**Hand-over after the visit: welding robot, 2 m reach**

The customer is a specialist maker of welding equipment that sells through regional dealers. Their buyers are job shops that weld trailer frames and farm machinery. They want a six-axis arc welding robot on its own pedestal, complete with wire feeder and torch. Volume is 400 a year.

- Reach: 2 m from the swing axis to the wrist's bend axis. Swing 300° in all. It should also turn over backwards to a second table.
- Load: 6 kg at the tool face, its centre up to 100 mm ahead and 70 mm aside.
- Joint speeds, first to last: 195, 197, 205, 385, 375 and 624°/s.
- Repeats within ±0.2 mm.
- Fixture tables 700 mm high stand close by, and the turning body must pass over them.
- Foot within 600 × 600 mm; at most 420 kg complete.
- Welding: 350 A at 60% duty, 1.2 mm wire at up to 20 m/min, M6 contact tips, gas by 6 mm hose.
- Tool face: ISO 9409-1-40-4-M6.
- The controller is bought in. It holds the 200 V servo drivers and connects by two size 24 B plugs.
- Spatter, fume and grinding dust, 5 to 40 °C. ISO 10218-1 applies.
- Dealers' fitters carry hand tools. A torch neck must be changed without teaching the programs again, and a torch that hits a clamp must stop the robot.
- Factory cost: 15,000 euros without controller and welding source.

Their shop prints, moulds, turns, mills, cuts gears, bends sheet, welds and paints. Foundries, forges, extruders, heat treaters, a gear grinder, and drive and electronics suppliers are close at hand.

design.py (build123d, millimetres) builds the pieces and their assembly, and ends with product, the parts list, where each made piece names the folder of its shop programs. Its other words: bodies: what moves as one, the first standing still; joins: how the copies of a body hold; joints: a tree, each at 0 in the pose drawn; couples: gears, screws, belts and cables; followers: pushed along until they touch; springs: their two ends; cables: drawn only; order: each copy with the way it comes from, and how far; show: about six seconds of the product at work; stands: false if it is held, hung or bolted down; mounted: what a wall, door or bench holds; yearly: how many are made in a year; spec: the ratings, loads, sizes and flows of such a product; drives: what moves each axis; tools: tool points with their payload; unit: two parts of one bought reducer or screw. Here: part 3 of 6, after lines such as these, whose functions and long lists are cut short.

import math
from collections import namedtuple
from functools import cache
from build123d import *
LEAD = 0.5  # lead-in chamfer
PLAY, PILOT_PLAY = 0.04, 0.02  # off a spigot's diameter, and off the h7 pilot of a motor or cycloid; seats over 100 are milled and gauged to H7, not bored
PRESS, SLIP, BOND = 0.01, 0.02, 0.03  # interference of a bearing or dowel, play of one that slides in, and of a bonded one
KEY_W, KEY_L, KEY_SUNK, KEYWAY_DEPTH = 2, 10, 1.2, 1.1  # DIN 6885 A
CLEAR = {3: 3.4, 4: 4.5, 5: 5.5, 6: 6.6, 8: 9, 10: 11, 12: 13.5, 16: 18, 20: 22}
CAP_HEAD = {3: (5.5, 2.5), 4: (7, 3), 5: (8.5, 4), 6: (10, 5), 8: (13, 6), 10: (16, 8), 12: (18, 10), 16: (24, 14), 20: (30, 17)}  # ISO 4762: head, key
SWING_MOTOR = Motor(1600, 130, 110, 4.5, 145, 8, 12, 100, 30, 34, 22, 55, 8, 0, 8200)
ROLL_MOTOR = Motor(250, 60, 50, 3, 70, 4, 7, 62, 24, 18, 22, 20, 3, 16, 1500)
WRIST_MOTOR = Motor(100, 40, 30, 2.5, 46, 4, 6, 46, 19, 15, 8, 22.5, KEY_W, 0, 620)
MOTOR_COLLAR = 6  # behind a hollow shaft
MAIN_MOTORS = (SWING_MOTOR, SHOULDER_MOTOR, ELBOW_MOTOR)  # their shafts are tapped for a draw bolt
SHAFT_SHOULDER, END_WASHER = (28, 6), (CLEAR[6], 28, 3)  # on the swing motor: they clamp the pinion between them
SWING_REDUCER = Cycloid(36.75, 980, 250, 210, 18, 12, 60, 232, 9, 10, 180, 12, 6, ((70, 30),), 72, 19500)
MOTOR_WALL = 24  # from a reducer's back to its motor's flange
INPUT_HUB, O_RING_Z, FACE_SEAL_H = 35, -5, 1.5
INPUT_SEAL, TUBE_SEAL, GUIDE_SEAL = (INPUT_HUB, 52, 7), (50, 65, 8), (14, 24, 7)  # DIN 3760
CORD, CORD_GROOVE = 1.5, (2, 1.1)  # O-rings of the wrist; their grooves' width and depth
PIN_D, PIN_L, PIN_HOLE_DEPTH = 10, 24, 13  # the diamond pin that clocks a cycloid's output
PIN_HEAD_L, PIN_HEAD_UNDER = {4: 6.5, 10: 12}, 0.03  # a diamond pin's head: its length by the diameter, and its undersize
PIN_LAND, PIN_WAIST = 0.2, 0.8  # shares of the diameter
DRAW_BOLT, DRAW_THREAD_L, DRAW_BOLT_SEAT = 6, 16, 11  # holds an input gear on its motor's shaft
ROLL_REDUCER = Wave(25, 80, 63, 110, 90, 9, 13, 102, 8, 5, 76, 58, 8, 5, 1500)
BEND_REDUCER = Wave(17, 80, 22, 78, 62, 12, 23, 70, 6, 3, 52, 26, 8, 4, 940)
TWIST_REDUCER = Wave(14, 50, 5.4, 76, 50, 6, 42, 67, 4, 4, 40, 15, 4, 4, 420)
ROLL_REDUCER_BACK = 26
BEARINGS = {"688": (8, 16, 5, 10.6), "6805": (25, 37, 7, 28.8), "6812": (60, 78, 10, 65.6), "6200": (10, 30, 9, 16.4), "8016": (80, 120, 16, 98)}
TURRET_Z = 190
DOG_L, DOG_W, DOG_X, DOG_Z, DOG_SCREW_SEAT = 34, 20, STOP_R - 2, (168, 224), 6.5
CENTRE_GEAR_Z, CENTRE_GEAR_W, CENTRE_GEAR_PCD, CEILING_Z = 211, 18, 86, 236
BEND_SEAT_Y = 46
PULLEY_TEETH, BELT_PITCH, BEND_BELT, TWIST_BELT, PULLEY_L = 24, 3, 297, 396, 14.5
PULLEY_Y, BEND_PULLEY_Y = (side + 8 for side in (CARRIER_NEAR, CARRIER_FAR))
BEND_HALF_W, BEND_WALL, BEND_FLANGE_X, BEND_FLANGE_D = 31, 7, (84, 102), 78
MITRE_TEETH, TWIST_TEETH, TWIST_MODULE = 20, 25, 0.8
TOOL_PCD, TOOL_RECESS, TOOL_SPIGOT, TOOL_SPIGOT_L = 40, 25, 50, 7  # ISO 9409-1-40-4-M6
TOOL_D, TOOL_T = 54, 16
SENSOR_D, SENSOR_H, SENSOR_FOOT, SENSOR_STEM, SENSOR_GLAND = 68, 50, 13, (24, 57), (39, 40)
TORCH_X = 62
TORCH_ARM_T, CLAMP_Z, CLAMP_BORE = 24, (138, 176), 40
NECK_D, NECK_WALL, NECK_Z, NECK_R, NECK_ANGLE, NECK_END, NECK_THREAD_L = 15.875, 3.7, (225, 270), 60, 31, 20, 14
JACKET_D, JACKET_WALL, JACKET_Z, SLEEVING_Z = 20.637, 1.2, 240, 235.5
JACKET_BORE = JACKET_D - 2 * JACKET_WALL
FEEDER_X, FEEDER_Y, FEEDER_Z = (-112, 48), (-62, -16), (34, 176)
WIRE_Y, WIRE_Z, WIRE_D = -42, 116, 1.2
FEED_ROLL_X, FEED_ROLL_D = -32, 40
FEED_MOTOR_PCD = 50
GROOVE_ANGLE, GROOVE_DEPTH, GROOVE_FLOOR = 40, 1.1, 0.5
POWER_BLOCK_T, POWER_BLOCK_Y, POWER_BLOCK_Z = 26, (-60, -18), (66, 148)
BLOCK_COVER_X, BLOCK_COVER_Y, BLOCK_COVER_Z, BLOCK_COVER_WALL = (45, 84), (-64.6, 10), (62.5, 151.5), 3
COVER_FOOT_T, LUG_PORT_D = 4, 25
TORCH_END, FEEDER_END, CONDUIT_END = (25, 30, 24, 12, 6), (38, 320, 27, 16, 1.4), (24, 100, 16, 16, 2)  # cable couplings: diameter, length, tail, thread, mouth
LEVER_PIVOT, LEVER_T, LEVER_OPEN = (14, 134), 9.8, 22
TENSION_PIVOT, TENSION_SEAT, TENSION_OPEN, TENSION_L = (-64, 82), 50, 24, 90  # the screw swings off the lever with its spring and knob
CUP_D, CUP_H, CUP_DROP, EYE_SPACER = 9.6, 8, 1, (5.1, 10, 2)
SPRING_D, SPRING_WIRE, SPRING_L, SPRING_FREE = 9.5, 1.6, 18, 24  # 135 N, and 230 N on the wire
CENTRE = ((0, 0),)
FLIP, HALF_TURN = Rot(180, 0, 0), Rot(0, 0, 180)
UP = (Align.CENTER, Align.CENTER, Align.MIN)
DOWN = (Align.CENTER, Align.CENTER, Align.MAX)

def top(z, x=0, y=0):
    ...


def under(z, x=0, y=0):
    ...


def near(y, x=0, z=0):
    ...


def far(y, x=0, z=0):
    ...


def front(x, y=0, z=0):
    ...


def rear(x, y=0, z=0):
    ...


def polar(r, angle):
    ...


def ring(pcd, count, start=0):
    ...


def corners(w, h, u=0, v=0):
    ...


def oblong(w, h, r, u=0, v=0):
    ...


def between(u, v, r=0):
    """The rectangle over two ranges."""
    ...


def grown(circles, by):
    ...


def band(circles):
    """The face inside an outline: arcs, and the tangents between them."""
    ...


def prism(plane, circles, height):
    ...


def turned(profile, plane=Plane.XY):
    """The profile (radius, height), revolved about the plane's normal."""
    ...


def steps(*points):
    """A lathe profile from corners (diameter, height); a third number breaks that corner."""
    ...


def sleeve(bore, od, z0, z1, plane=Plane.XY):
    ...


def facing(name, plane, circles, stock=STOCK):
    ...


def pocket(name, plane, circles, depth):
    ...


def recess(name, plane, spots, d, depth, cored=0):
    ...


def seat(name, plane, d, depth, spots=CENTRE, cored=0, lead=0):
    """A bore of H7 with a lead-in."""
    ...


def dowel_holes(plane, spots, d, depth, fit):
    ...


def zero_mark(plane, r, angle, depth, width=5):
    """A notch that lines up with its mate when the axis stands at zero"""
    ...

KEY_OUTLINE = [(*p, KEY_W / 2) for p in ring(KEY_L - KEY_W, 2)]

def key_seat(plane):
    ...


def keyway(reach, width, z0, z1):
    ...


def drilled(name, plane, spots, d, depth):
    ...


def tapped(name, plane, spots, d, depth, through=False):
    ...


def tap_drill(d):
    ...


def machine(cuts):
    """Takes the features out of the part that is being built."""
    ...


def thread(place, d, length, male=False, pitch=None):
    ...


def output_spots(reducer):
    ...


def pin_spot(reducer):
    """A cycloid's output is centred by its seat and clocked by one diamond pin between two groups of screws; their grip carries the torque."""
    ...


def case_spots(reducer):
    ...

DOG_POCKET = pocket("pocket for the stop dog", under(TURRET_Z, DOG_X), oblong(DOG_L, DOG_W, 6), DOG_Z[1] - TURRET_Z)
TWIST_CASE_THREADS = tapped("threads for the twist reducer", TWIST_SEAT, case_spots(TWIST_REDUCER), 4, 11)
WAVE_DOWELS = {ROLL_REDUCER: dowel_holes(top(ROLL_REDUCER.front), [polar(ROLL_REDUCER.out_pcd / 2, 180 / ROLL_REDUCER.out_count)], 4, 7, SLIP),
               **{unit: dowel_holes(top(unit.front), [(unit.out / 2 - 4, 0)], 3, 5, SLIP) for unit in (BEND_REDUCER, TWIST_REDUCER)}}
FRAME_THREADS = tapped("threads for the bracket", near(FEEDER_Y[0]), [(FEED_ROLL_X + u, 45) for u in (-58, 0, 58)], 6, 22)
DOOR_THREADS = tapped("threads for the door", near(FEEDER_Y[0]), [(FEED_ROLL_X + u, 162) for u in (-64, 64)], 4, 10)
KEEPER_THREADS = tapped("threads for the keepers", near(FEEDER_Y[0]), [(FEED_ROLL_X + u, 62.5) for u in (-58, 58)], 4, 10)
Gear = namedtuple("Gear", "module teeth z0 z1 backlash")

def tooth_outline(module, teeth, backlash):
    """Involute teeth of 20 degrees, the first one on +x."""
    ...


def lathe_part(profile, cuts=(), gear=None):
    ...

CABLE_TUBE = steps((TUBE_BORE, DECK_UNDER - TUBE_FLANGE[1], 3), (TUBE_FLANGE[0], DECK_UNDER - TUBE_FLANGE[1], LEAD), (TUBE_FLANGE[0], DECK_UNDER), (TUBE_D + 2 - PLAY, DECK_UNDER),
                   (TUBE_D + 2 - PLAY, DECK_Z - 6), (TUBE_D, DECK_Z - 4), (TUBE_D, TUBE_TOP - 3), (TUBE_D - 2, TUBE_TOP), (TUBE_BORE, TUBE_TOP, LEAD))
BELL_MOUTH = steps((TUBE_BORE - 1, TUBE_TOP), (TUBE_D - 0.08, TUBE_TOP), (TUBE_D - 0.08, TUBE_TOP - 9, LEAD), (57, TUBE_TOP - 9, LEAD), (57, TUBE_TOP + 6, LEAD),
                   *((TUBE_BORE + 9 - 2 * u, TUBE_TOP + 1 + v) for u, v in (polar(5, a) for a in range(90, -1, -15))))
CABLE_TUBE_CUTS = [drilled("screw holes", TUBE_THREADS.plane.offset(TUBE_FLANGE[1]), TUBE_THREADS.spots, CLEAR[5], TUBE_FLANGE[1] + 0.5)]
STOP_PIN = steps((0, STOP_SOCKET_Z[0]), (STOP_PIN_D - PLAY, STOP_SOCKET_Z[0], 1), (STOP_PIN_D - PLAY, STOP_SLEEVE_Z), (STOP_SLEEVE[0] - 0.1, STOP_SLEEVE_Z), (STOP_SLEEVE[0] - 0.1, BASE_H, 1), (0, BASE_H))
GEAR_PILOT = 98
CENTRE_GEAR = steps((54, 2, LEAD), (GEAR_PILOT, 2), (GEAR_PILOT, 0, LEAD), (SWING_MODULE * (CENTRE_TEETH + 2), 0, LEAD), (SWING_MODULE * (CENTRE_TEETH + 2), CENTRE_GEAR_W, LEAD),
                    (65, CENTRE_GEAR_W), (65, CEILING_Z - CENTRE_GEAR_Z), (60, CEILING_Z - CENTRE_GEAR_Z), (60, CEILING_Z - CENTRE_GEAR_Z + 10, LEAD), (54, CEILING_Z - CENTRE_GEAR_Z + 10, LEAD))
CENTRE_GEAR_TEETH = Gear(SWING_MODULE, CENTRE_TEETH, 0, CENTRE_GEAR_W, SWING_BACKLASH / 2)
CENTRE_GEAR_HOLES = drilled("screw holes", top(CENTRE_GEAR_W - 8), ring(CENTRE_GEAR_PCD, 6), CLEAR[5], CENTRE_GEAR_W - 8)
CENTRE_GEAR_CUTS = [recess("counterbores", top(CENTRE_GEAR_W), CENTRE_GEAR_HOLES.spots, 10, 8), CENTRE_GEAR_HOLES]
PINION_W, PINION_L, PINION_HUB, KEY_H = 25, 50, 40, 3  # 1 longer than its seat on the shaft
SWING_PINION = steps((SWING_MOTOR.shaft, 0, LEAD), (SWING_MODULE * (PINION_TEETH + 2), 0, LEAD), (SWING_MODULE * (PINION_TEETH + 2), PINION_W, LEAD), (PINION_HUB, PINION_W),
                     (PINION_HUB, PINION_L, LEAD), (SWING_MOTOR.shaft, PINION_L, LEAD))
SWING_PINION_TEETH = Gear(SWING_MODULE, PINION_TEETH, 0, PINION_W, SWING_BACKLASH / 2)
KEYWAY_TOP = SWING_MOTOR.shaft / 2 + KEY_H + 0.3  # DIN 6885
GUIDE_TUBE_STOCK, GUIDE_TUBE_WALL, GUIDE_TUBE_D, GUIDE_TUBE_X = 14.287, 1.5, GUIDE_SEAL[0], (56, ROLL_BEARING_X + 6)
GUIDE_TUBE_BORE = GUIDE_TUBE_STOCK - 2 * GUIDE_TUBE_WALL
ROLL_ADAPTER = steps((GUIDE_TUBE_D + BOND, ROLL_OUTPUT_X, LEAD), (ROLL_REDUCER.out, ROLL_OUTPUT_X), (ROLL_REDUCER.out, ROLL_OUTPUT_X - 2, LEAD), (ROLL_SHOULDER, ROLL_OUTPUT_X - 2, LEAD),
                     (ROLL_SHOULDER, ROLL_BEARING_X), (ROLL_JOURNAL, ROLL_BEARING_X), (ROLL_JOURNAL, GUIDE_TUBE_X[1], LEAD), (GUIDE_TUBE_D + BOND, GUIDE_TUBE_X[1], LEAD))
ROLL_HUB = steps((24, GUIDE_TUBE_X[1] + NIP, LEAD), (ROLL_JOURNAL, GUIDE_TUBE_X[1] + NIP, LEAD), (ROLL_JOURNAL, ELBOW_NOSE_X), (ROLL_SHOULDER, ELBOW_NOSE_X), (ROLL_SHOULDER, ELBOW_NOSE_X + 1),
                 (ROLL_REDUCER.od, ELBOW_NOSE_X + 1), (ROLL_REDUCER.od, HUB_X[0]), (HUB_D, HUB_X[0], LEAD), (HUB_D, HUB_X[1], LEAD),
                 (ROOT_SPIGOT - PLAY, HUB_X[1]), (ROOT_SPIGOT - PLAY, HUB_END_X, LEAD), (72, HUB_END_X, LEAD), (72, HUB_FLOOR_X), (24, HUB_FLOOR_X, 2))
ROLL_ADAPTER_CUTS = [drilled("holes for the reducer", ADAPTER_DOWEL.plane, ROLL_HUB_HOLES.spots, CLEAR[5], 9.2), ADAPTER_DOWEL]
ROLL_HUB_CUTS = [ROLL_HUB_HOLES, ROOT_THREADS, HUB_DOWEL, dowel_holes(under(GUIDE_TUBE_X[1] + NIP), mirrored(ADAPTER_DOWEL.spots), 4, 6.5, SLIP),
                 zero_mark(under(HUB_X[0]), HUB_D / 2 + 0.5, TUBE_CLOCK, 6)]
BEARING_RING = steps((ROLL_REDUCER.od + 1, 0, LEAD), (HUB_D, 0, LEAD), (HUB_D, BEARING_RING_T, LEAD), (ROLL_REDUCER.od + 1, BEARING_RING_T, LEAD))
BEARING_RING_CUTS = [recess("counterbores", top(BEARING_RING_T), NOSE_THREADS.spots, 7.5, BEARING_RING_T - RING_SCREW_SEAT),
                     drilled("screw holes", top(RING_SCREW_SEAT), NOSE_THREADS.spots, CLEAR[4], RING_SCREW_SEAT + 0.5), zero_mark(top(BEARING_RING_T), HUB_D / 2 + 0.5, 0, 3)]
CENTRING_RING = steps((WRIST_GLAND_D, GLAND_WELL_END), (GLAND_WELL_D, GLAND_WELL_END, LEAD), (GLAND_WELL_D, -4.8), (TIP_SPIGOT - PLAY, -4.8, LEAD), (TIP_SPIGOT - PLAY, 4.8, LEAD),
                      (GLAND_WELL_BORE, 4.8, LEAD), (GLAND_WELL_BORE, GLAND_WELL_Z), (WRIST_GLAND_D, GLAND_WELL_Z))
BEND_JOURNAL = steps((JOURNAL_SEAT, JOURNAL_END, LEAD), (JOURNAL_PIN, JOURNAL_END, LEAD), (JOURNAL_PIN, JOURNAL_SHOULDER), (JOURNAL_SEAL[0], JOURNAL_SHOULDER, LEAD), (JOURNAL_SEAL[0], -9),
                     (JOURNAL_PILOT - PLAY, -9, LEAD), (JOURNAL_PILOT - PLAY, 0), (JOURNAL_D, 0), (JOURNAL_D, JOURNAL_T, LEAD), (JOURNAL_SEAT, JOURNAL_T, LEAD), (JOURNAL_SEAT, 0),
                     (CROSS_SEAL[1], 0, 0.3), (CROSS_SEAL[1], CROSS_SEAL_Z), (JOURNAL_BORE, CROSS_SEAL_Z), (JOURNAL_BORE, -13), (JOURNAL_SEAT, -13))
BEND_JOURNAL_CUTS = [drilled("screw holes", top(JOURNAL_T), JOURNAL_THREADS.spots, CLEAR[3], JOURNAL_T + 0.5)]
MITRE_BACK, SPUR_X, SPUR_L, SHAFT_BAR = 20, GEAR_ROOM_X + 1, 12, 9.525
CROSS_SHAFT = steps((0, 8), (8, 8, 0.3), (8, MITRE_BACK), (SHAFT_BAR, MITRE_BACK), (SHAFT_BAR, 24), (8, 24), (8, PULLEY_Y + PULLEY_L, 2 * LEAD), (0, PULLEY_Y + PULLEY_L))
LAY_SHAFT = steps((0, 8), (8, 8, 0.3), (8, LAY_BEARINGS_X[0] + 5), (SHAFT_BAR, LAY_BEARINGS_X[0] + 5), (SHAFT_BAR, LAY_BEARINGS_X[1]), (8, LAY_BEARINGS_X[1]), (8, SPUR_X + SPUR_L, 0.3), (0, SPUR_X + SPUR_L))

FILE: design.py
# Every hub of the wrist is keyed; its set screw only keeps it against its shoulder
CROSS_SHAFT_CUTS, LAY_SHAFT_CUTS = ([key_seat(front(4, z=z)) for z in (MITRE_BACK - 6, hub)] for hub in (PULLEY_Y + 7, SPUR_X + SPUR_L / 2))
WRIST_KEYWAY = 4 + KEYWAY_DEPTH
TWIST_GEAR = steps((8, 0, 0.3), (15, 0, 0.3), (15, 6), (TWIST_MODULE * (TWIST_TEETH + 2), 6), (TWIST_MODULE * (TWIST_TEETH + 2), SPUR_L, 0.3), (8, SPUR_L, 0.3))
TWIST_GEAR_TEETH = Gear(TWIST_MODULE, TWIST_TEETH, 6, SPUR_L, 0.05)
TWIST_GEAR_CUTS = [tapped("set screw", far(7.5, z=3), CENTRE, 3, 4.5)]
TWIST_COVER_T = 8
TWIST_COVER = steps((50.2, 0, LEAD), (BEND_FLANGE_D, 0, LEAD), (BEND_FLANGE_D, TWIST_COVER_T, 1.5), (58.5, TWIST_COVER_T), (57, 33, 1.5), (50.2, 33))
TWIST_COVER_CUTS = [drilled("screw holes", under(0), TWIST_CASE_THREADS.spots, CLEAR[4], TWIST_COVER_T + 0.5), zero_mark(top(33), 28.5, 0, 5, 3)]
TOOL_FLANGE = steps((6, 2 - TOOL_T), (TWIST_REDUCER.out, 2 - TOOL_T), (TWIST_REDUCER.out, -TOOL_T, LEAD), (TOOL_D, -TOOL_T, LEAD), (TOOL_D, -TOOL_SPIGOT_L),
                    (TOOL_SPIGOT - SLIP, -TOOL_SPIGOT_L), (TOOL_SPIGOT - SLIP, 0, LEAD), (TOOL_RECESS, 0, LEAD), (TOOL_RECESS, -9), (6, -9))
TOOL_THREADS = tapped("threads for the tool", top(0), ring(TOOL_PCD, 4, 45), 6, 9)
TOOL_FLANGE_HOLES = drilled("holes for the reducer", top(-9), ring(TWIST_REDUCER.out_pcd, TWIST_REDUCER.out_count), CLEAR[4], 5.5)
TWIST_DOWEL = dowel_holes(under(2 - TOOL_T), [(-u, v) for u, v in WAVE_DOWELS[TWIST_REDUCER].spots], 3, 5, -PRESS)
TOOL_FLANGE_CUTS = [TOOL_THREADS, TOOL_FLANGE_HOLES, seat("dowel hole", top(0), 6, 6, [(TOOL_PCD / 2, 0)]), TWIST_DOWEL, zero_mark(under(-TOOL_T), TOOL_D / 2, 180, 5, 3)]

# Torch
TORCH_BODY_Z, NUT_THREAD, SLEEVE_D = (60, 222), (24, 1.5), 44.45
NUT_D, NUT_Z, NUT_COVER_D, NUT_COVER_Z = 29, (209, 235), 35, (199, 244)
TORCH_SLEEVE = steps((26, 52, LEAD), (SLEEVE_D, 52, 3), (SLEEVE_D, CLAMP_Z[0]), (CLAMP_BORE - PLAY, CLAMP_Z[0]), (CLAMP_BORE - PLAY, CLAMP_Z[1] + 6),
                     (NUT_COVER_D, NUT_COVER_Z[0] - 2), (NUT_D - 0.6, NUT_COVER_Z[0] - 2), (NUT_D - 0.6, 204), (26, 204))
# A pin in a slot clocks the sleeve in the clamp, and another the neck in the body
SLEEVE_DOWEL = dowel_holes(front(CLAMP_BORE / 2, z=CLAMP_Z[0] + 6), CENTRE, 4, 4.5, -PRESS)
NECK_SEAT, NECK_SEAL_SEAT, NECK_GROOVE, NECK_GROOVE_Z, COLLAR_TOP, COLLAR_BORE = 16, 14, 11, (194, 196.65), TORCH_BODY_Z[1] + 10, 5.5
NECK_DOWEL = dowel_holes(front(NECK_SEAT / 2, z=TORCH_BODY_Z[1] - 4), CENTRE, 3, 4.2, -PRESS)
TORCH_BODY = steps((12, TORCH_BODY_Z[0]), (25.9, TORCH_BODY_Z[0], 1), (25.9, 204), (21.6, 204), (21.6, 208), (24, 208), (24, TORCH_BODY_Z[1], 1), (NECK_SEAT, TORCH_BODY_Z[1], LEAD), (NECK_SEAT, 204),
                   (NECK_SEAL_SEAT, 201), (NECK_SEAL_SEAT, 190), (10.3, 190), (10.3, TORCH_BODY_Z[0] + 16), (12, TORCH_BODY_Z[0] + 16))
TORCH_BODY_CUTS = [pocket("slot for the pin", NECK_DOWEL.plane.offset(4), [(u, 0, (3 + SLIP) / 2) for u in (-0.5, 6)], 5)]
NECK_COLLAR = steps((COLLAR_BORE, 191), (NECK_SEAL_SEAT - PLAY, 191, LEAD), (NECK_SEAL_SEAT - PLAY, NECK_GROOVE_Z[0]), *((NECK_GROOVE, z) for z in NECK_GROOVE_Z),
                    (NECK_SEAL_SEAT - PLAY, NECK_GROOVE_Z[1]), (NECK_SEAL_SEAT - PLAY, 205), (NECK_SEAT - SLIP, 205, LEAD), (NECK_SEAT - SLIP, TORCH_BODY_Z[1]),
                    (21, TORCH_BODY_Z[1], 0.3), (21, COLLAR_TOP, 0.3), (16, COLLAR_TOP), (16, NECK_Z[0]), (COLLAR_BORE, NECK_Z[0]))
HAND_NUT = steps((24, NUT_Z[0]), (NUT_D - PLAY, NUT_Z[0], LEAD), (NUT_D - PLAY, NUT_Z[1], 1), (16.4, NUT_Z[1]), (16.4, COLLAR_TOP), (22.5, COLLAR_TOP), (22.5, 224), (24, 224))
# Nothing live lies bare: the cover laps over the sleeve's nose and the neck's dead jacket, and a ring covers the tip holder's collar
NUT_COVER = steps((NUT_D, NUT_COVER_Z[0], LEAD), (NUT_COVER_D, NUT_COVER_Z[0], 1), (NUT_COVER_D, NUT_Z[1]), (25, NUT_COVER_Z[1]), (21, NUT_COVER_Z[1]), (21, NUT_Z[1]), (NUT_D, NUT_Z[1]))
NUT_COVER_CUTS = [pocket("finger flute", top(NUT_COVER_Z[1]), [(*polar(NUT_COVER_D / 2 + by, a), 4.5) for by in (3.5, 5)], 30) for a in range(0, 360, 45)]
NECK_RING_L = 8
TIP_SEAT_Z, BUSH_Z = 38, (2, 26)
TIP_HOLDER = steps((5, -13), (10, -13, 1), (10, -3), (7.8, -3), (7.8, 0), (16, 0), (16, BUSH_Z[0]), (9.6, BUSH_Z[0]), (9.6, 5), (12, 5), (12, BUSH_Z[1]), (9.6, BUSH_Z[1] + 1),
                   (9.6, TIP_SEAT_Z, LEAD), (6, TIP_SEAT_Z), (6, TIP_SEAT_Z - 8), (5, TIP_SEAT_Z - 8))
TIP_HOLDER_CUTS = [drilled("gas holes", side(5, z=TIP_SEAT_Z - 9.5), CENTRE, 2, 10) for side in (front, far)]
NOZZLE_BUSH = steps((12, BUSH_Z[0]), (20.04, BUSH_Z[0], 0.3), (20.04, BUSH_Z[1], 0.3), (12, BUSH_Z[1]))
GAS_NOZZLE = steps((20, BUSH_Z[0], 0.3), (23, BUSH_Z[0], 0.3), (23, 44), (17, 65), (14, 65), (14, 57), (19, 44), (19, BUSH_Z[1]), (20, BUSH_Z[1]))

# Wire feeder
GUIDE_SEAT = (FEEDER_X[1] - FEEDER_X[0]) / 2
GUIDE_NOSE, GUIDE_STEP, GUIDE_WALL, GUIDE_SHOULDER, GUIDE_END = 12, 32, 59, 63, GUIDE_SEAT + POWER_BLOCK_T  # from the nip
GUIDE_BORE, GUIDE_MOUTH, LINER_BORE, GUIDE_D, GUIDE_ROOM, GUIDE_TAIL = 2, 3.6, 5, 8, 9.6, GUIDE_END - 16.1
WIRE_GUIDE = steps((GUIDE_BORE, GUIDE_NOSE + 1.4), (GUIDE_MOUTH, GUIDE_NOSE), (4.6, GUIDE_NOSE), (GUIDE_D - PLAY, GUIDE_NOSE + 8), (GUIDE_D - PLAY, GUIDE_SHOULDER), (SHAFT_BAR, GUIDE_SHOULDER),
                   (SHAFT_BAR, GUIDE_TAIL, 0.3), (LINER_BORE, GUIDE_TAIL), (LINER_BORE, GUIDE_STEP + 0.9), (GUIDE_BORE, GUIDE_STEP))
# The pushed wire stays in a bore of 2 from the rolls to the funnel of the torch cable's plug. The plug takes the wire's drag, so the set screw is only finger-tight
OUTLET_TUBE = 6.35
OUTLET_GUIDE = steps((GUIDE_BORE, GUIDE_NOSE + 1.4), (GUIDE_MOUTH, GUIDE_NOSE), (4.6, GUIDE_NOSE), (OUTLET_TUBE, GUIDE_NOSE + 4), (OUTLET_TUBE, GUIDE_TAIL, 0.3), (GUIDE_BORE, GUIDE_TAIL))

CONDUIT_SOCKET = steps((GUIDE_D, GUIDE_WALL), (16, GUIDE_WALL, 1.2), (16, GUIDE_SEAT - 4), (13.2, GUIDE_SEAT - 4), (13.2, GUIDE_SEAT), (30, GUIDE_SEAT), (30, GUIDE_END, 1), (16, GUIDE_END),
                       (16, GUIDE_END - 17), (14, GUIDE_END - 17), (14, GUIDE_END - 21), (GUIDE_ROOM, GUIDE_END - 21), (GUIDE_ROOM, GUIDE_SHOULDER), (GUIDE_D, GUIDE_SHOULDER))
CONDUIT_SOCKET_CUTS = [facing("spanner flat", side, oblong(40, 30, 1, GUIDE_END - 13), 1.5) for side in (front(13.5), rear(-13.5))]
# It insulates the live socket, and laps over the coupling's plastic
CONDUIT_COVER = steps((30 + BOND, GUIDE_SEAT), (36, GUIDE_SEAT, LEAD), (36, GUIDE_END + 5, 1), (CONDUIT_END[0] + 0.6, GUIDE_END + 5), (CONDUIT_END[0] + 0.6, GUIDE_END), (30 + BOND, GUIDE_END))
GROOVE_HALF = GROOVE_FLOOR / 2 + GROOVE_DEPTH * math.tan(math.radians(GROOVE_ANGLE / 2))
# The live roll is keyed and bonded on an insulating ring, and that on a hub which seats on the end of the motor's shaft
ROLL_BORE, FEED_HUB_D, FEED_SCREW_Z = 28, 20, 11.5
FEED_ROLL = steps((ROLL_BORE, -6, LEAD), (FEED_ROLL_D, -6, LEAD), (FEED_ROLL_D, -GROOVE_HALF), *((FEED_ROLL_D - 2 * GROOVE_DEPTH, side * GROOVE_FLOOR / 2) for side in (-1, 1)), (FEED_ROLL_D, GROOVE_HALF),
                  (FEED_ROLL_D, 6, LEAD), (ROLL_BORE, 6, LEAD))
ROLL_INSULATOR = steps((FEED_HUB_D, -6), (ROLL_BORE - PLAY, -6, LEAD), (ROLL_BORE - PLAY, 6), (32, 6), (32, 7.5), (FEED_HUB_D, 7.5, LEAD))
ROLL_INSULATOR_CUTS = [key_seat(rear(-ROLL_BORE / 2)),
                       *(pocket("keyway", end, [(FEED_HUB_D / 2 + by, 0, KEY_W / 2) for by in (-2, KEY_W - KEY_SUNK)], 7) for end in (top(7.5), under(-6)))]
FEED_HUB = steps((10 + SLIP, -6, LEAD), (FEED_HUB_D - PLAY, -6, LEAD), (FEED_HUB_D - PLAY, 7.5), (24, 7.5), (24, 18, LEAD), (7, 18), (7, 15), (10 + SLIP, 15))
FEED_HUB_CUTS = [key_seat(front(FEED_HUB_D / 2)), tapped("set screw", front(12, z=FEED_SCREW_Z), CENTRE, 5, 9)]
SPRING_CUP = steps((5.1, 0), (6.6, 0), (CUP_D, 1), (CUP_D, CUP_H), (5.1, CUP_H))
KNOB_THREAD_L = 20
TENSION_KNOB = steps((5, 0), (CUP_D, 0), (CUP_D, 30), (24, 30, 1), (24, 58, 3), (0, 58), (0, KNOB_THREAD_L + 4.3), (tap_drill(5), KNOB_THREAD_L + 3), (tap_drill(5), KNOB_THREAD_L), (5, KNOB_THREAD_L))
SHAFT_FLAT = 4.5


def make_cable_tube():
    return lathe_part(CABLE_TUBE, CABLE_TUBE_CUTS)


def make_bell_mouth():
    return lathe_part(BELL_MOUTH)


def make_stop_pin():
    return lathe_part(STOP_PIN)


def make_centre_gear():
    return lathe_part(CENTRE_GEAR, CENTRE_GEAR_CUTS, CENTRE_GEAR_TEETH)


def make_swing_pinion():
    return lathe_part(SWING_PINION, [keyway(KEYWAY_TOP, SWING_MOTOR.key, 0, PINION_L)], SWING_PINION_TEETH)


def make_roll_adapter():
    return lathe_part(ROLL_ADAPTER, ROLL_ADAPTER_CUTS)


def make_bearing_ring():
    return lathe_part(BEARING_RING, BEARING_RING_CUTS)


def make_roll_hub():
    return lathe_part(ROLL_HUB, ROLL_HUB_CUTS)


def make_guide_tube():
    with BuildPart() as tube:
        with BuildSketch(top(GUIDE_TUBE_X[0])):
            Circle(GUIDE_TUBE_D / 2)
            Circle(GUIDE_TUBE_BORE / 2, mode=Mode.SUBTRACT)
        extrude(amount=GUIDE_TUBE_X[1] - GUIDE_TUBE_X[0])
    return tube.part


def make_centring_ring():
    return lathe_part(CENTRING_RING)


def make_bend_journal():
    return lathe_part(BEND_JOURNAL, BEND_JOURNAL_CUTS)


def make_cross_shaft():
    return lathe_part(CROSS_SHAFT, CROSS_SHAFT_CUTS)


def make_lay_shaft():
    return lathe_part(LAY_SHAFT, LAY_SHAFT_CUTS)


@cache
def make_twist_gear():
    return lathe_part(TWIST_GEAR, [keyway(WRIST_KEYWAY, KEY_W, 0, SPUR_L), *TWIST_GEAR_CUTS], TWIST_GEAR_TEETH)


def make_twist_cover():
    return lathe_part(TWIST_COVER, TWIST_COVER_CUTS)


def make_tool_flange():
    return lathe_part(TOOL_FLANGE, TOOL_FLANGE_CUTS)


def make_torch_sleeve():
    return lathe_part(TORCH_SLEEVE, [SLEEVE_DOWEL])


def make_torch_body():
    return lathe_part(TORCH_BODY, TORCH_BODY_CUTS)


def make_neck_collar():
    return lathe_part(NECK_COLLAR, [NECK_DOWEL])


def make_hand_nut():
    return lathe_part(HAND_NUT)


def make_nut_cover():
    return lathe_part(NUT_COVER, NUT_COVER_CUTS)


def make_tip_holder():
    return lathe_part(TIP_HOLDER, TIP_HOLDER_CUTS)


def make_nozzle_bush():
    return lathe_part(NOZZLE_BUSH)


def make_gas_nozzle():
    return lathe_part(GAS_NOZZLE)


def make_wire_guide():
    return lathe_part(WIRE_GUIDE)


def make_outlet_guide():
    return lathe_part(OUTLET_GUIDE)


def make_conduit_socket():
    return lathe_part(CONDUIT_SOCKET, CONDUIT_SOCKET_CUTS)


def make_conduit_cover():
    return lathe_part(CONDUIT_COVER)


def make_feed_roll():
    return lathe_part(FEED_ROLL, [keyway(ROLL_BORE / 2 + KEYWAY_DEPTH, KEY_W, -6, 6)])


def make_roll_insulator():
    return lathe_part(ROLL_INSULATOR, ROLL_INSULATOR_CUTS)


def make_feed_hub():
    return lathe_part(FEED_HUB, FEED_HUB_CUTS)


def make_spring_cup():
    return lathe_part(SPRING_CUP)


def make_tension_knob():
    return lathe_part(TENSION_KNOB)


NECK_TIP = Pos(-NECK_R, 0, NECK_Z[1]) * Rot(0, -NECK_ANGLE, 0) * Pos(NECK_R, 0, NECK_END)


def neck_tube(bore, od, start, short=0):
    """One of the neck's three layers; it ends so far short of the tip."""
    bend_end, end = ((NECK_TIP * Pos(0, 0, -back)).position for back in (NECK_END, short))
    with BuildPart() as tube:
        with BuildLine() as path:
            Line((0, 0, start), (0, 0, NECK_Z[1]))
            TangentArc((0, 0, NECK_Z[1]), bend_end, tangent=(0, 0, 1))
            Line(bend_end, end)
        with BuildSketch(top(start)):
            Circle(od / 2)
            Circle(bore / 2, mode=Mode.SUBTRACT)
        sweep(path=path.wire())
    return tube.part


def make_torch_neck():
    with BuildPart() as neck:
        add(neck_tube(NECK_D - 2 * NECK_WALL, NECK_D, NECK_Z[0]))
        with Locations(NECK_TIP):
            Cylinder(5, NECK_THREAD_L, align=DOWN, mode=Mode.SUBTRACT)
    return neck.part


def make_neck_sleeving():
    return neck_tube(NECK_D, JACKET_BORE, SLEEVING_Z)


def make_neck_jacket():
    return neck_tube(JACKET_BORE, JACKET_D, JACKET_Z, NECK_RING_L)


def make_neck_insulator():
    back = 0.1 - NECK_RING_L
    return lathe_part(steps((18.4, back), (23, back, 1), (23, BUSH_Z[0]), (16.2, BUSH_Z[0]), (16.2, 0), (18.4, 0)))


def make_pressure_spring():
    with BuildPart() as spring:
        Cylinder(SPRING_D / 2, SPRING_L, align=UP)
        Cylinder(SPRING_D / 2 - SPRING_WIRE, SPRING_L, align=UP, mode=Mode.SUBTRACT)
    return spring.part


# ---------------------------------------------------------------- milled pieces

Block = namedtuple("Block", "plane outline t cuts")
DOG_SCREW = under(DOG_Z[0] + DOG_SCREW_SEAT, DOG_X)
STOP_DOG = Block(under(DOG_Z[0], DOG_X), grown(DOG_POCKET.spots, -PLAY), DOG_Z[1] - DOG_Z[0], [
    recess("counterbore", under(DOG_Z[0], DOG_X), CENTRE, 11, DOG_SCREW_SEAT), drilled("screw hole", DOG_SCREW, CENTRE, CLEAR[6], DOG_Z[1] - DOG_SCREW.origin.Z + 0.5)])
STEM_HOLES = drilled("holes for the sensor", under(SENSOR_STEM[1]), ring(13, 2), CLEAR[5], 26.5)
ARM_END_THREADS = tapped("threads for the clamp", top(CLAMP_Z[0], 29), ring(12, 2, 90), 5, 13)
STEM_DOWELS = dowel_holes(STEM_HOLES.plane, ring(16, 2, 90), 3, 5, -PRESS)
ARM_END_DOWELS = dowel_holes(ARM_END_THREADS.plane, ring(12, 2), 3, 5, -PRESS)
TORCH_ARM = Block(near(-TORCH_ARM_T / 2), [(-12, SENSOR_STEM[1] + 11, 11), (25, SENSOR_STEM[1] + 14, 14), (38, CLAMP_Z[0] - 1, 1), (20, CLAMP_Z[0] - 1, 1), (10, 92, -9), (-21, 80, 3)],
                  TORCH_ARM_T, [STEM_HOLES, ARM_END_THREADS, STEM_DOWELS, ARM_END_DOWELS])
PINCH = front(TORCH_X + 9, 30, sum(CLAMP_Z) / 2)
SLIT_W = 2
TORCH_CLAMP = Block(top(CLAMP_Z[1]), [(TORCH_X, 0, 27), (TORCH_X + 14, 33, 6), (TORCH_X - 14, 33, 6), (24, 8, 6), (24, -8, 6)], CLAMP_Z[1] - CLAMP_Z[0], [
    seat("bore", top(CLAMP_Z[1], TORCH_X), CLAMP_BORE, CLAMP_Z[1] - CLAMP_Z[0] + 0.5),
    drilled("holes for the arm", ARM_END_THREADS.plane.offset(CLAMP_Z[1] - CLAMP_Z[0]), ARM_END_THREADS.spots, CLEAR[5], CLAMP_Z[1] - CLAMP_Z[0] + 0.5),
    dowel_holes(under(CLAMP_Z[0], ARM_END_THREADS.plane.origin.X), ARM_END_DOWELS.spots, 3, 5, SLIP),
    pocket("slot for the pin", SLEEVE_DOWEL.plane.offset(TORCH_X + 7), [(u, 0, (4 + SLIP) / 2) for u in (-9, 0.5)], 8),
    recess("counterbore", PINCH.offset(16), CENTRE, 10, 16), drilled("pinch screw", PINCH, CENTRE, CLEAR[5], 8.3), tapped("pinch thread", PINCH.offset(-10), CENTRE, 5, 11)])
FEED_ROLL_Z, PRESSURE_Z = WIRE_Z - FEED_ROLL_D / 2, WIRE_Z + (WIRE_D + BEARINGS["6200"][1]) / 2
FEED_FLOOR = near(FEEDER_Y[1] - 10)
FEED_MOTOR_HOLES = drilled("holes for the motor", near(FEED_FLOOR.origin.Y, FEED_ROLL_X, FEED_ROLL_Z), ring(FEED_MOTOR_PCD, 4, 45), CLEAR[5], 10.5)
PIVOT_THREAD = tapped("thread for the pivot", FEED_FLOOR, [LEVER_PIVOT], 6, 11)
TENSION_Y = FEED_FLOOR.origin.Y - 5
TENSION_THREAD = tapped("thread for the tension screw's pivot", FEED_FLOOR, [TENSION_PIVOT], 4, 6)
TENSION_STOP_Z = TENSION_PIVOT[1] + ((GUIDE_WALL + TENSION_PIVOT[0] - FEED_ROLL_X) * math.cos(math.radians(TENSION_OPEN)) - CUP_D / 2) / math.sin(math.radians(TENSION_OPEN))
SOCKET_THREAD = tapped("thread for the conduit socket", rear(FEEDER_X[0], WIRE_Y, WIRE_Z), CENTRE, 16, 22, through=True)
FRAME_OUTLET = front(FEEDER_X[1], WIRE_Y, WIRE_Z)
BLOCK_THREADS = tapped("threads for the power block", FRAME_OUTLET, corners(46, 24), 6, 16)
BLOCK_COVER_THREADS = tapped("threads for the block's cover", FRAME_OUTLET, [(-63, -11), (-63, 11)], 5, 13)
GUIDE_SCREW = tapped("set screw of the outlet guide", far(WIRE_Y + 12, FEEDER_X[1] - 10, WIRE_Z), CENTRE, 5, 10)
CLIP_THREAD = tapped("thread for the cable clip", front(FEEDER_X[1], -26, 164), CENTRE, 6, 16)
# The frame is the insulator between the welding circuit and the motor and bracket
FEEDER_FRAME = Block(near(FEEDER_Y[0]), oblong(FEEDER_X[1] - FEEDER_X[0], FEEDER_Z[1] - FEEDER_Z[0], 8, FEED_ROLL_X, sum(FEEDER_Z) / 2), FEEDER_Y[1] - FEEDER_Y[0], [
    pocket("room for the rolls", near(FEEDER_Y[0]), oblong(2 * GUIDE_WALL, 92, 9, FEED_ROLL_X, 118), FEED_FLOOR.origin.Y - FEEDER_Y[0]),
    seat("pilot of the motor", FEED_MOTOR_HOLES.plane, 30, 10.5), FEED_MOTOR_HOLES, PIVOT_THREAD, FRAME_THREADS, DOOR_THREADS, KEEPER_THREADS, TENSION_THREAD,
    pocket("slot for the tension screw", top(FEEDER_Z[1]), [(x, TENSION_Y, 5.8) for x in (FEEDER_X[0] - 2, TENSION_PIVOT[0] + 1)], FEEDER_Z[1] - TENSION_STOP_Z),
    drilled("hole for the outlet guide", FRAME_OUTLET, CENTRE, 6.4, 22),
    recess("way for the set screw", far(FEEDER_Y[1], GUIDE_SCREW.plane.origin.X, WIRE_Z), CENTRE, 6, FEEDER_Y[1] - GUIDE_SCREW.plane.origin.Y), GUIDE_SCREW,
    BLOCK_THREADS, BLOCK_COVER_THREADS, CLIP_THREAD, SOCKET_THREAD])
BLOCK_FACE = FRAME_OUTLET.offset(POWER_BLOCK_T)
LUG_THREAD = tapped("thread for the welding lug", far(POWER_BLOCK_Y[1], FEEDER_X[1] + POWER_BLOCK_T / 2, POWER_BLOCK_Z[0] + 14), CENTRE, 10, 17)
POWER_BLOCK = Block(front(BLOCK_FACE.origin.X, sum(POWER_BLOCK_Y) / 2, sum(POWER_BLOCK_Z) / 2), oblong(POWER_BLOCK_Z[1] - POWER_BLOCK_Z[0], POWER_BLOCK_Y[1] - POWER_BLOCK_Y[0], 2), POWER_BLOCK_T, [
    tapped("thread for the torch cable", BLOCK_FACE, CENTRE, 16, POWER_BLOCK_T + 0.5), drilled("screw holes", BLOCK_FACE, BLOCK_THREADS.spots, CLEAR[6], POWER_BLOCK_T + 0.5), LUG_THREAD])
# The block's cover reaches round the frame's far edge, behind the lug. The lug comes in from above, and its screw through a port
LUG_PORT = recess("port for the lug's screw", LUG_THREAD.plane.offset(BLOCK_COVER_Y[1] - POWER_BLOCK_Y[1]), CENTRE, LUG_PORT_D, BLOCK_COVER_WALL + 0.5)
BLOCK_COVER_CUTS = [
    pocket("room for the frame", rear(BLOCK_COVER_X[0]), between((BLOCK_COVER_Z[0] - 1, BLOCK_COVER_Z[1] + 1), (BLOCK_COVER_Y[0] - 1, FEEDER_Y[1] + 0.4)), FEEDER_X[1] - BLOCK_COVER_X[0]),
    pocket("room for the block and its lug", rear(FEEDER_X[1]), between((BLOCK_COVER_Z[0] + BLOCK_COVER_WALL, BLOCK_COVER_Z[1] - BLOCK_COVER_WALL),
                                                                       (BLOCK_COVER_Y[0] + BLOCK_COVER_WALL, BLOCK_COVER_Y[1] - BLOCK_COVER_WALL)), BLOCK_COVER_X[1] - BLOCK_COVER_WALL - FEEDER_X[1]),
    pocket("way for the welding lug", top(BLOCK_COVER_Z[1]), between((FEEDER_X[1], FEEDER_X[1] + 26), (POWER_BLOCK_Y[1] - 0.5, BLOCK_COVER_Y[1] - BLOCK_COVER_WALL)), BLOCK_COVER_WALL + 1),
    recess("hole for the torch cable's plug", front(BLOCK_COVER_X[1], WIRE_Y, WIRE_Z), CENTRE, FEEDER_END[0] + 1, BLOCK_COVER_WALL + 0.5), LUG_PORT,
    drilled("screw holes", BLOCK_COVER_THREADS.plane.offset(COVER_FOOT_T), BLOCK_COVER_THREADS.spots, CLEAR[5], COVER_FOOT_T + 0.5)]
LEVER_FACE = FEED_FLOOR.offset(LEVER_T + 0.1)
AXLE_THREAD = tapped("thread for the roll", LEVER_FACE, [(FEED_ROLL_X, PRESSURE_Z)], 10, LEVER_T + 0.5, through=True)
# The spring's cup lies in a hollow of the forked tail, behind a hump of 0.9; a pin is the lever's handle
FORK_X, FORK_Z = TENSION_PIVOT[0], TENSION_PIVOT[1] + TENSION_SEAT
LEVER_HANDLE = dowel_holes(LEVER_FACE, [(FORK_X + 11, FORK_Z - 3.5)], 6, LEVER_T + 0.6, -PRESS)
PRESSURE_LEVER = Block(LEVER_FACE, [(*LEVER_PIVOT, 10), (FEED_ROLL_X, PRESSURE_Z, 10), (FORK_X, FORK_Z + 20, -20), (FORK_X - 7, FORK_Z - 4.1, 5), (FEED_ROLL_X, PRESSURE_Z, 10)], LEVER_T, [
    seat("pivot", LEVER_FACE, 8, LEVER_T + 0.6, [LEVER_PIVOT]), AXLE_THREAD, LEVER_HANDLE,
    pocket("fork", top(FORK_Z + 3), [(x, TENSION_Y, 3.05) for x in (FORK_X - 15, FORK_X + 1.2)], 13)])


def milled(block, *more):
    with BuildPart() as part:
        with BuildSketch(block.plane):
            add(band(block.outline))
        extrude(amount=-block.t)
        machine([*block.cuts, *more])
    return part.part


def make_stop_dog():
    return milled(STOP_DOG)


def make_torch_arm():
    return milled(TORCH_ARM)


def make_torch_clamp():
    return milled(TORCH_CLAMP, pocket("slit", TORCH_CLAMP.plane, oblong(SLIT_W, 40, 0, TORCH_X, 20), TORCH_CLAMP.t))


def make_feeder_frame():
    return milled(FEEDER_FRAME)


def make_power_block():
    return milled(POWER_BLOCK)


def make_block_cover():
    with BuildPart() as cover:
        add(prism(top(BLOCK_COVER_Z[0]), between(BLOCK_COVER_X, BLOCK_COVER_Y, 2), BLOCK_COVER_Z[1] - BLOCK_COVER_Z[0]))
        add(prism(FRAME_OUTLET, between((-71, -51), (-25, 19), 2), COVER_FOOT_T))  # foot on the frame, under the block
        machine(BLOCK_COVER_CUTS)
    return cover.part


def make_pressure_lever():
    return milled(PRESSURE_LEVER)


# ---------------------------------------------------------------- bought: motors and reducers

def bored(spots, d, z0, z1):
    """Plain holes in the part that is being built."""
    add([Solid.make_cylinder(d / 2, z1 - z0, top(z0, *p)) for p in spots], mode=Mode.SUBTRACT)


def keyed_bore(motor, z0, z1):
    bored(CENTRE, motor.shaft, z0, z1)
    add(prism(top(z0), oblong(motor.shaft / 2 + key_height(motor) + 0.3, motor.key, 0, (motor.shaft / 2 + key_height(motor) + 0.3) / 2), z1 - z0), mode=Mode.SUBTRACT)


def key_height(motor):
    return min(KEY_H, motor.key * 0.4)


def motor_body(motor, z0, z1):
    with BuildPart() as body:
        with BuildSketch(top(z0)) as section:
            Rectangle(motor.side, motor.side)
            chamfer(section.vertices(), motor.side * 0.2)
            with Locations(*ring(motor.pcd, 4, 45)):
                Circle(motor.screw + 0.5, mode=Mode.SUBTRACT)
        extrude(amount=z1 - z0)
    return body.part


def power_socket(motor):
    return Pos(motor.side * 0.62, 0, -motor.stator - motor.brake / 2)


def encoder_socket(motor):
    return Pos(motor.side * 0.5, 0, -motor.stator - motor.brake - motor.encoder / 2)


@cache
def make_motor_stator(motor):
    pilot = motor.pilot - PILOT_PLAY
    with BuildPart() as stator:
        with BuildSketch():
            Rectangle(motor.side, motor.side)
            Circle(motor.pcd / 2 + motor.screw * 1.15, mode=Mode.INTERSECT)
        extrude(amount=-motor.flange)
        add(motor_body(motor, -motor.stator, -motor.flange))
        add(turned(steps((0, 0), (pilot, 0), (pilot, motor.pilot_h, LEAD), (0, motor.pilot_h))))
        bored(CENTRE, motor.side * 0.55, 6 - motor.stator, -motor.flange)
        bored(CENTRE, motor.shaft + 0.08, -motor.stator, motor.pilot_h)
        if motor is SWING_MOTOR:
            bored(CENTRE, SHAFT_SHOULDER[0] + 0.08, -motor.flange, motor.pilot_h)
        bored(ring(motor.pcd, 4, 45), CLEAR[motor.screw], -motor.flange, 0)
    return stator.part


@cache
def make_motor_rotor(motor):
    tail, magnets, disc = 3 - motor.stator - motor.brake - motor.encoder, motor.side * 0.55 - 1, -motor.stator - motor.brake / 2
    with BuildPart() as rotor:
        add(turned(steps((motor.bore, tail), (motor.shaft, tail), (motor.shaft, motor.shaft_l, LEAD), (motor.bore, motor.shaft_l))))
        add(sleeve(motor.shaft, magnets, 6.1 - motor.stator, -motor.flange - 0.1))
        add(sleeve(motor.shaft, magnets, disc, disc + 3))  # brake disc
        add(sleeve(motor.shaft, magnets - 2, tail + 3, tail + 4))  # code disc
        if motor.key:
            add(prism(top(motor.shaft_l * 0.3), oblong(key_height(motor) + 1, motor.key, 0, (motor.shaft + key_height(motor) - 1) / 2), motor.shaft_l * 0.65))
        if motor is SWING_MOTOR:
            add(sleeve(motor.shaft, SHAFT_SHOULDER[0], -motor.flange - 0.1, SHAFT_SHOULDER[1]))
        if motor in MAIN_MOTORS:
            bored(CENTRE, DRAW_BOLT, motor.shaft_l - DRAW_THREAD_L, motor.shaft_l)
    return rotor.part


@cache
def make_motor_brake(motor):
    with BuildPart() as brake:
        add(motor_body(motor, -motor.stator - motor.brake, -motor.stator))
        with Locations(power_socket(motor)):
            Box(motor.side * 0.2, motor.side * 0.28, motor.brake - 4, align=(Align.MAX, Align.CENTER, Align.CENTER))
        bored(CENTRE, motor.shaft + 1, -motor.stator - motor.brake, -motor.stator)
        bored(CENTRE, motor.side * 0.55, -motor.stator - motor.brake / 2 - 0.2, -motor.stator - motor.brake / 2 + 3.2)
    return brake.part


@cache
def make_motor_encoder(motor):
    z1 = -motor.stator - motor.brake
    z0, od = z1 - motor.encoder, motor.side * 0.72
    with BuildPart() as encoder:
        add(turned(steps((motor.bore, z0), (od, z0, 2), (od, z1), (motor.bore, z1))))
        with Locations(encoder_socket(motor)):
            Box(motor.side * 0.2, motor.side * 0.2, motor.encoder - 6, align=(Align.MAX, Align.CENTER, Align.CENTER))
        if motor.bore:
            add(sleeve(motor.bore, motor.bore + 8, z0 - MOTOR_COLLAR, z0))
        bored(CENTRE, od - 6, z0 + 2.5, z1)
    return encoder.part


def o_ring_groove(reducer):
    """Floor diameter of the groove in a cycloid's spigot."""
    return reducer.body - 3


@cache
def make_cycloid_case(reducer):
    z0, z1, bore, floor, mid = 2 - reducer.back, reducer.front - 6, reducer.out + 0.06, o_ring_groove(reducer), O_RING_Z
    spigot = reducer.body - PILOT_PLAY
    with BuildPart() as case:
        add(turned(steps((bore, z0), (spigot, z0, LEAD), (spigot, mid - 1.3), (floor, mid - 1.3), (floor, mid + 1.3), (spigot, mid + 1.3), (spigot, 0), (reducer.od, 0),
                         (reducer.od, reducer.flange, LEAD), (reducer.body, reducer.flange), (reducer.body, z1, 1), (bore, z1),
                         (bore, z1 - 8), (bore + 8, z1 - 8), (bore + 8, z0 + 8), (bore, z0 + 8))))
        bored(case_spots(reducer), CLEAR[reducer.screw], 0, reducer.flange)
    return case.part


@cache
def make_cycloid_carrier(reducer):
    z0, z1, d = -reducer.back, reducer.front, reducer.out - PLAY
    with BuildPart() as carrier:
        add(turned(steps((reducer.bore, z0), (d, z0), (d, z0 + 10.05), (d + 8, z0 + 10.05), (d + 8, z1 - 14.05), (d, z1 - 14.05), (d, z1, LEAD), (reducer.bore, z1))))
        bored(output_spots(reducer), reducer.out_screw, z1 - 20, z1)
        machine([dowel_holes(top(z1), pin_spot(reducer), PIN_D, PIN_HOLE_DEPTH, SLIP)])
    return carrier.part


def carrier_threads(reducer):
    return [thread(Pos(*p, reducer.front), reducer.out_screw, 20) for p in output_spots(reducer)]


@cache
def make_cycloid_input_gear(reducer, motor):
    flange = -reducer.back - MOTOR_WALL
    z0, z1 = flange + 6, flange + motor.shaft_l + 3
    with BuildPart() as gear:
        add(turned(steps((0, z0), (INPUT_HUB - 2, z0), (INPUT_HUB, z0 + 3), (INPUT_HUB, z1 - 3), (INPUT_HUB - 2, z1), (14, z1), (14, reducer.front - 4), (0, reducer.front - 4))))
        extrude(Pos(0, 0, reducer.front - 14) * Face(tooth_outline(1.25, 18, 0.1)), amount=10, dir=(0, 0, 1))
        keyed_bore(motor, z0, z1 - 3)
        bored(CENTRE, CLEAR[DRAW_BOLT], z0, reducer.front)
        bored(CENTRE, CAP_HEAD[DRAW_BOLT][0] + 1, reducer.front - DRAW_BOLT_SEAT, reducer.front)
    return gear.part


SLEEVE_TOP = TURRET_Z - CENTRE_GEAR_Z - 2

def make_cycloid_input_sleeve():
    reducer = SWING_REDUCER
    with BuildPart() as part:
        add(turned(steps((54, SLEEVE_TOP), (GEAR_PILOT - PLAY, SLEEVE_TOP, LEAD), (GEAR_PILOT - PLAY, -reducer.back - 0.1), (reducer.bore - 0.08, -reducer.back - 0.1),
                         (reducer.bore - 0.08, reducer.front - 10), (54, reducer.front - 10))))
        bored(CENTRE_GEAR_HOLES.spots, 5, SLEEVE_TOP, SLEEVE_TOP + 9.5)
    return part.part


# Outside of each strain wave unit, from its back to its front
WAVE_SHELLS = {ROLL_REDUCER: [(90 - PLAY, -ROLL_REDUCER_BACK, LEAD), (90 - PLAY, 0), (110, 0), (110, 9)],
               BEND_REDUCER: [(78, -BEND_REDUCER.flange), (78, 0), (62 - PLAY, 0), (62 - PLAY, BEND_REDUCER.front - 2, LEAD)],
               TWIST_REDUCER: [(50 - PLAY, -1.8, LEAD), (50 - PLAY, 0), (76, 0), (76, 6), (50, 6), (50, 38, LEAD)]}
ROLL_SET_SCREW = far(15, z=7.5 - ROLL_REDUCER_BACK)
GUIDE_SEAL_Z = -4.5


def wave_room(unit):
    """Where the room inside begins, and where the output's thick end does."""
    return WAVE_SHELLS[unit][0][1] + (11 if unit is ROLL_REDUCER else 2), unit.front - 9


@cache
def make_wave_case(unit):
    shell, (floor, _) = WAVE_SHELLS[unit], wave_room(unit)
    back, end, bore, shaft = shell[0][1], shell[-1][1], unit.out + 0.06, 30 if unit is ROLL_REDUCER else 8
    with BuildPart() as case:
        add(turned(steps((shaft + 0.08, back), *shell, (bore, end), (bore, end - 2), (bore + 5, end - 2), (bore + 5, end - 5), (bore, end - 5), (bore, floor), (shaft + 0.08, floor))))
        bored(case_spots(unit), CLEAR[unit.screw], back, end)
        if unit is ROLL_REDUCER:
            bored(CENTRE, ROLL_MOTOR.pilot, back, back + 3.5)
            bored(ring(ROLL_MOTOR.pcd, 4, 45), ROLL_MOTOR.screw, back, back + 10)
            add(HALF_TURN * sleeve(0, 5, -1, unit.body / 2, ROLL_SET_SCREW), mode=Mode.SUBTRACT)
        if unit is BEND_REDUCER:
            add(sleeve(shaft + 0.08, 22, back - 2.5, back))  # boss of the input's outer bearing; the inner one sits in the output
    return case.part


@cache
def make_wave_output(unit):
    (floor, cup), end, d = wave_room(unit), WAVE_SHELLS[unit][-1][1], unit.out - PLAY
    bore = 30 if unit is ROLL_REDUCER else 0
    with BuildPart() as output:
        add(turned(steps((d - 3, floor + 0.5), (d, floor + 0.5), (d, end - 4.95), (d + 5, end - 4.95), (d + 5, end - 2.05), (d, end - 2.05), (d, unit.front, LEAD), (bore, unit.front), (bore, cup), (d - 3, cup))))
        bored(ring(unit.out_pcd, unit.out_count), unit.out_screw, cup + 0.8, unit.front)
        machine([WAVE_DOWELS[unit]])
        if unit is BEND_REDUCER:
            bored(CENTRE, 8.08, cup, cup + 5.5)
            add(turned(steps((0, unit.front), (12 - PLAY, unit.front), (12 - PLAY, unit.front + 3, LEAD), (0, unit.front + 3))))
    return output.part


def output_threads(unit):
    return [thread(Pos(*p, unit.front), unit.out_screw, 8.2) for p in ring(unit.out_pcd, unit.out_count)]


@cache
def make_wave_generator(unit):
    floor, cup = wave_room(unit)
    with BuildPart() as generator:
        add(sleeve(0, unit.out - 3.2, floor + 0.1, min(floor + 12, cup - 0.1)))
        if unit is ROLL_REDUCER:
            add(sleeve(0, 30, 4 - ROLL_REDUCER_BACK, GUIDE_SEAL_Z + GUIDE_SEAL[2]))
            keyed_bore(ROLL_MOTOR, -ROLL_REDUCER_BACK, ROLL_MOTOR.shaft_l - ROLL_REDUCER_BACK)
            bored(CENTRE, ROLL_MOTOR.bore, floor, cup)
            bored(CENTRE, GUIDE_SEAL[1], GUIDE_SEAL_Z, cup)
            add(sleeve(0, 3, -5, 0, ROLL_SET_SCREW), mode=Mode.SUBTRACT)
        else:
            end = BEND_SEAT_Y - BEND_PULLEY_Y - PULLEY_L if unit is BEND_REDUCER else SPUR_X - BEND_FLANGE_X[1]
            add(sleeve(0, 8, end, cup + 5 if unit is BEND_REDUCER else floor + 1))
            add(front(4, z=end + 6) * make_key())
    return generator.part


def make_feed_motor():
    with BuildPart() as motor:
        add(turned(steps((0, -128), (44, -128, 3), (44, -112), (62, -112, 2), (62, -42), (74, -42, 2), (74, 0), (30 - PLAY, 0), (30 - PLAY, 4, LEAD), (10.08, 4), (10.08, -20), (0, -20))))
        bored(FEED_MOTOR_HOLES.spots, 5, -12, 0)
    return motor.part


def make_feed_motor_shaft():
    return lathe_part(steps((0, -19.9), (10, -19.9), (10, 41, LEAD), (0, 41)), [facing("flat", front(SHAFT_FLAT), oblong(24, 12, 0, 30))])


# ---------------------------------------------------------------- bought: drive parts, seals and fittings

@cache
def make_inner_ring(name):
    bore, _, width, race = BEARINGS[name]
    return lathe_part(steps((bore, 0), (race, 0), (race, width), (bore, width)))


@cache
def make_outer_ring(name):
    _, od, width, race = BEARINGS[name]
    return lathe_part(steps((race + 0.1, 0), (od, 0, 0.3), (od, width, 0.3), (race + 0.1, width)))


@cache
def make_lip_seal(size):
    shaft, od, width = size
    return lathe_part(steps((shaft, 0), (od, 0), (od, width), (od - 3, width), (od - 3, 1.5), (shaft + 3, 1.5), (shaft + 3, width - 2), (shaft, width - 2)))


def make_key():
    return prism(top(-KEY_SUNK), KEY_OUTLINE, KEY_W)


@cache
def make_dowel(d, length):
    return lathe_part(steps((0, 0), (d, 0, 0.1 * d), (d, length, 0.1 * d), (0, length)))


@cache
def make_diamond_pin(d, length):
    """The head, which enters the reducer, is relieved to two lands; they look along y."""
    shank, head, land = length - PIN_HEAD_L[d], d - PIN_HEAD_UNDER, PIN_LAND * d
    with BuildPart() as diamond:
        add(lathe_part(steps((0, 0), (d, 0, 0.1 * d), (d, shank), (head, shank), (head, length, 0.1 * d), (0, length))))
        with BuildSketch(top(shank)):
            Circle(d)
            Polygon(*[(side * u / 2, side * v / 2) for side in (1, -1) for u, v in ((land, -d), (PIN_WAIST * d, 0), (land, d))], align=None, mode=Mode.SUBTRACT)
            Rectangle(land, d + 2, mode=Mode.SUBTRACT)
        extrude(amount=PIN_HEAD_L[d], mode=Mode.SUBTRACT)
    return diamond.part


def make_guide_bush():
    bore, od = GUIDE_TUBE_D + 0.08, ROLL_MOTOR.bore
    return lathe_part(steps((bore, -1), (22, -1), (22, 0), (od, 0), (od, 7, 0.3), (bore, 7, LEAD)))


@cache
def make_tube_end_bush():
    return lathe_part(steps((9, -8), (GUIDE_TUBE_BORE, -8, LEAD), (GUIDE_TUBE_BORE, 0), (GUIDE_TUBE_D - 0.1, 0), (12, 4), (9, 4, 1)))


def make_o_ring(bore):
    with BuildPart() as seal:
        Torus(bore / 2 + 1, 1)
    return seal.part


def make_grooved_ring(cut):
    """An O-ring as it lies in its groove."""
    path = band(cut.spots).outer_wire()
    with BuildPart() as seal:
        with BuildSketch(Plane(path @ 0, z_dir=path % 0)):
            Circle(CORD / 2)
        sweep(path=path)
    return seal.part


PULLEY_R = PULLEY_TEETH * BELT_PITCH / math.tau
PULLEY_SCREW_Z, BELT_W = PULLEY_L - 2.7, 6


@cache
def make_pulley():
    with BuildPart() as pulley:
        with BuildSketch(top(1)):
            Circle(PULLEY_R - 0.38)
            with PolarLocations(PULLEY_R - 0.68, PULLEY_TEETH):
                Circle(1, mode=Mode.SUBTRACT)
        extrude(amount=BELT_W + 1)
        with Locations((0, 0, 0), (0, 0, BELT_W + 2)):
            Cylinder(13, 1, align=UP)
        Cylinder(8, PULLEY_L, align=UP)
        keyed_bore(WRIST_MOTOR, 0, PULLEY_L)
        add(sleeve(0, 3, 0, 9, far(0, z=PULLEY_SCREW_Z)), mode=Mode.SUBTRACT)
    return pulley.part


def make_belt(length):
    """From the driven pulley at the origin toward -x; the teeth are left off"""
    run = [(0, 0, PULLEY_R), (-(length - PULLEY_TEETH * BELT_PITCH) / 2, 0, PULLEY_R)]
    with BuildPart() as belt:
        with BuildSketch():
            add(band(grown(run, 0.8)))
            add(band(grown(run, -0.38)), mode=Mode.SUBTRACT)
        extrude(amount=BELT_W)
    return belt.part


MITRE_SCREW_Z = 14.5


@cache
def make_mitre_gear():
    """Module 1; the cone's apex is the origin."""
    r = MITRE_TEETH / 2
    flank = [(0.94, -1.4), (0.88, -0.55), (0.71, 0), (0.5, 0.5), (0.24, 0.95)]  # half thickness, height over the pitch cone
    heel = [Vector(r + h * math.sqrt(0.5), side * w, r - h * math.sqrt(0.5)) for side in (1, -1) for w, h in flank[::side]]
    tooth = Solid.make_loft([Wire.make_polygon([p * f for p in heel]) for f in (0.995, 0.73)], ruled=True)
    with BuildPart() as gear:
        add(turned([(4, 7.8), (6.54, 7.8), (9.1, 10.86), (8.2, 11.76), (6.5, 11.76), (6.5, MITRE_BACK), (4, MITRE_BACK)]))
        with PolarLocations(0, MITRE_TEETH):
            add(tooth)
        keyed_bore(WRIST_MOTOR, 0, MITRE_BACK)
        add(sleeve(0, 3, 0, 7, far(0, z=MITRE_SCREW_Z)), mode=Mode.SUBTRACT)
    return gear.part


def hex_socket(key, z0, z1):
    add(prism(top(z0), [(*p, 0) for p in ring(key / math.cos(math.pi / 6), 6)], z1 - z0), mode=Mode.SUBTRACT)


@cache
def make_screw(d, length):
    head, key = CAP_HEAD[d]
    with BuildPart() as screw:
        add(turned(steps((0, -length), (d, -length, 0.12 * d), (d, 0), (head, 0), (head, d, 0.1 * d), (0, d))))
        hex_socket(key, 0.45 * d, d)
    return screw.part


@cache
def make_set_screw(d, length):
    with BuildPart() as screw:
        add(turned(steps((0, -length), (d, -length, 0.12 * d), (d, 0), (0, 0))))
        hex_socket(d / 2, -0.39 * d, 0)
    return screw.part


@cache
def make_nut(d, flats, height):
    with BuildPart() as nut:
        with BuildSketch():
            RegularPolygon(flats / 2, 6, major_radius=False)
            Circle(d / 2, mode=Mode.SUBTRACT)
        extrude(amount=height)
    return nut.part
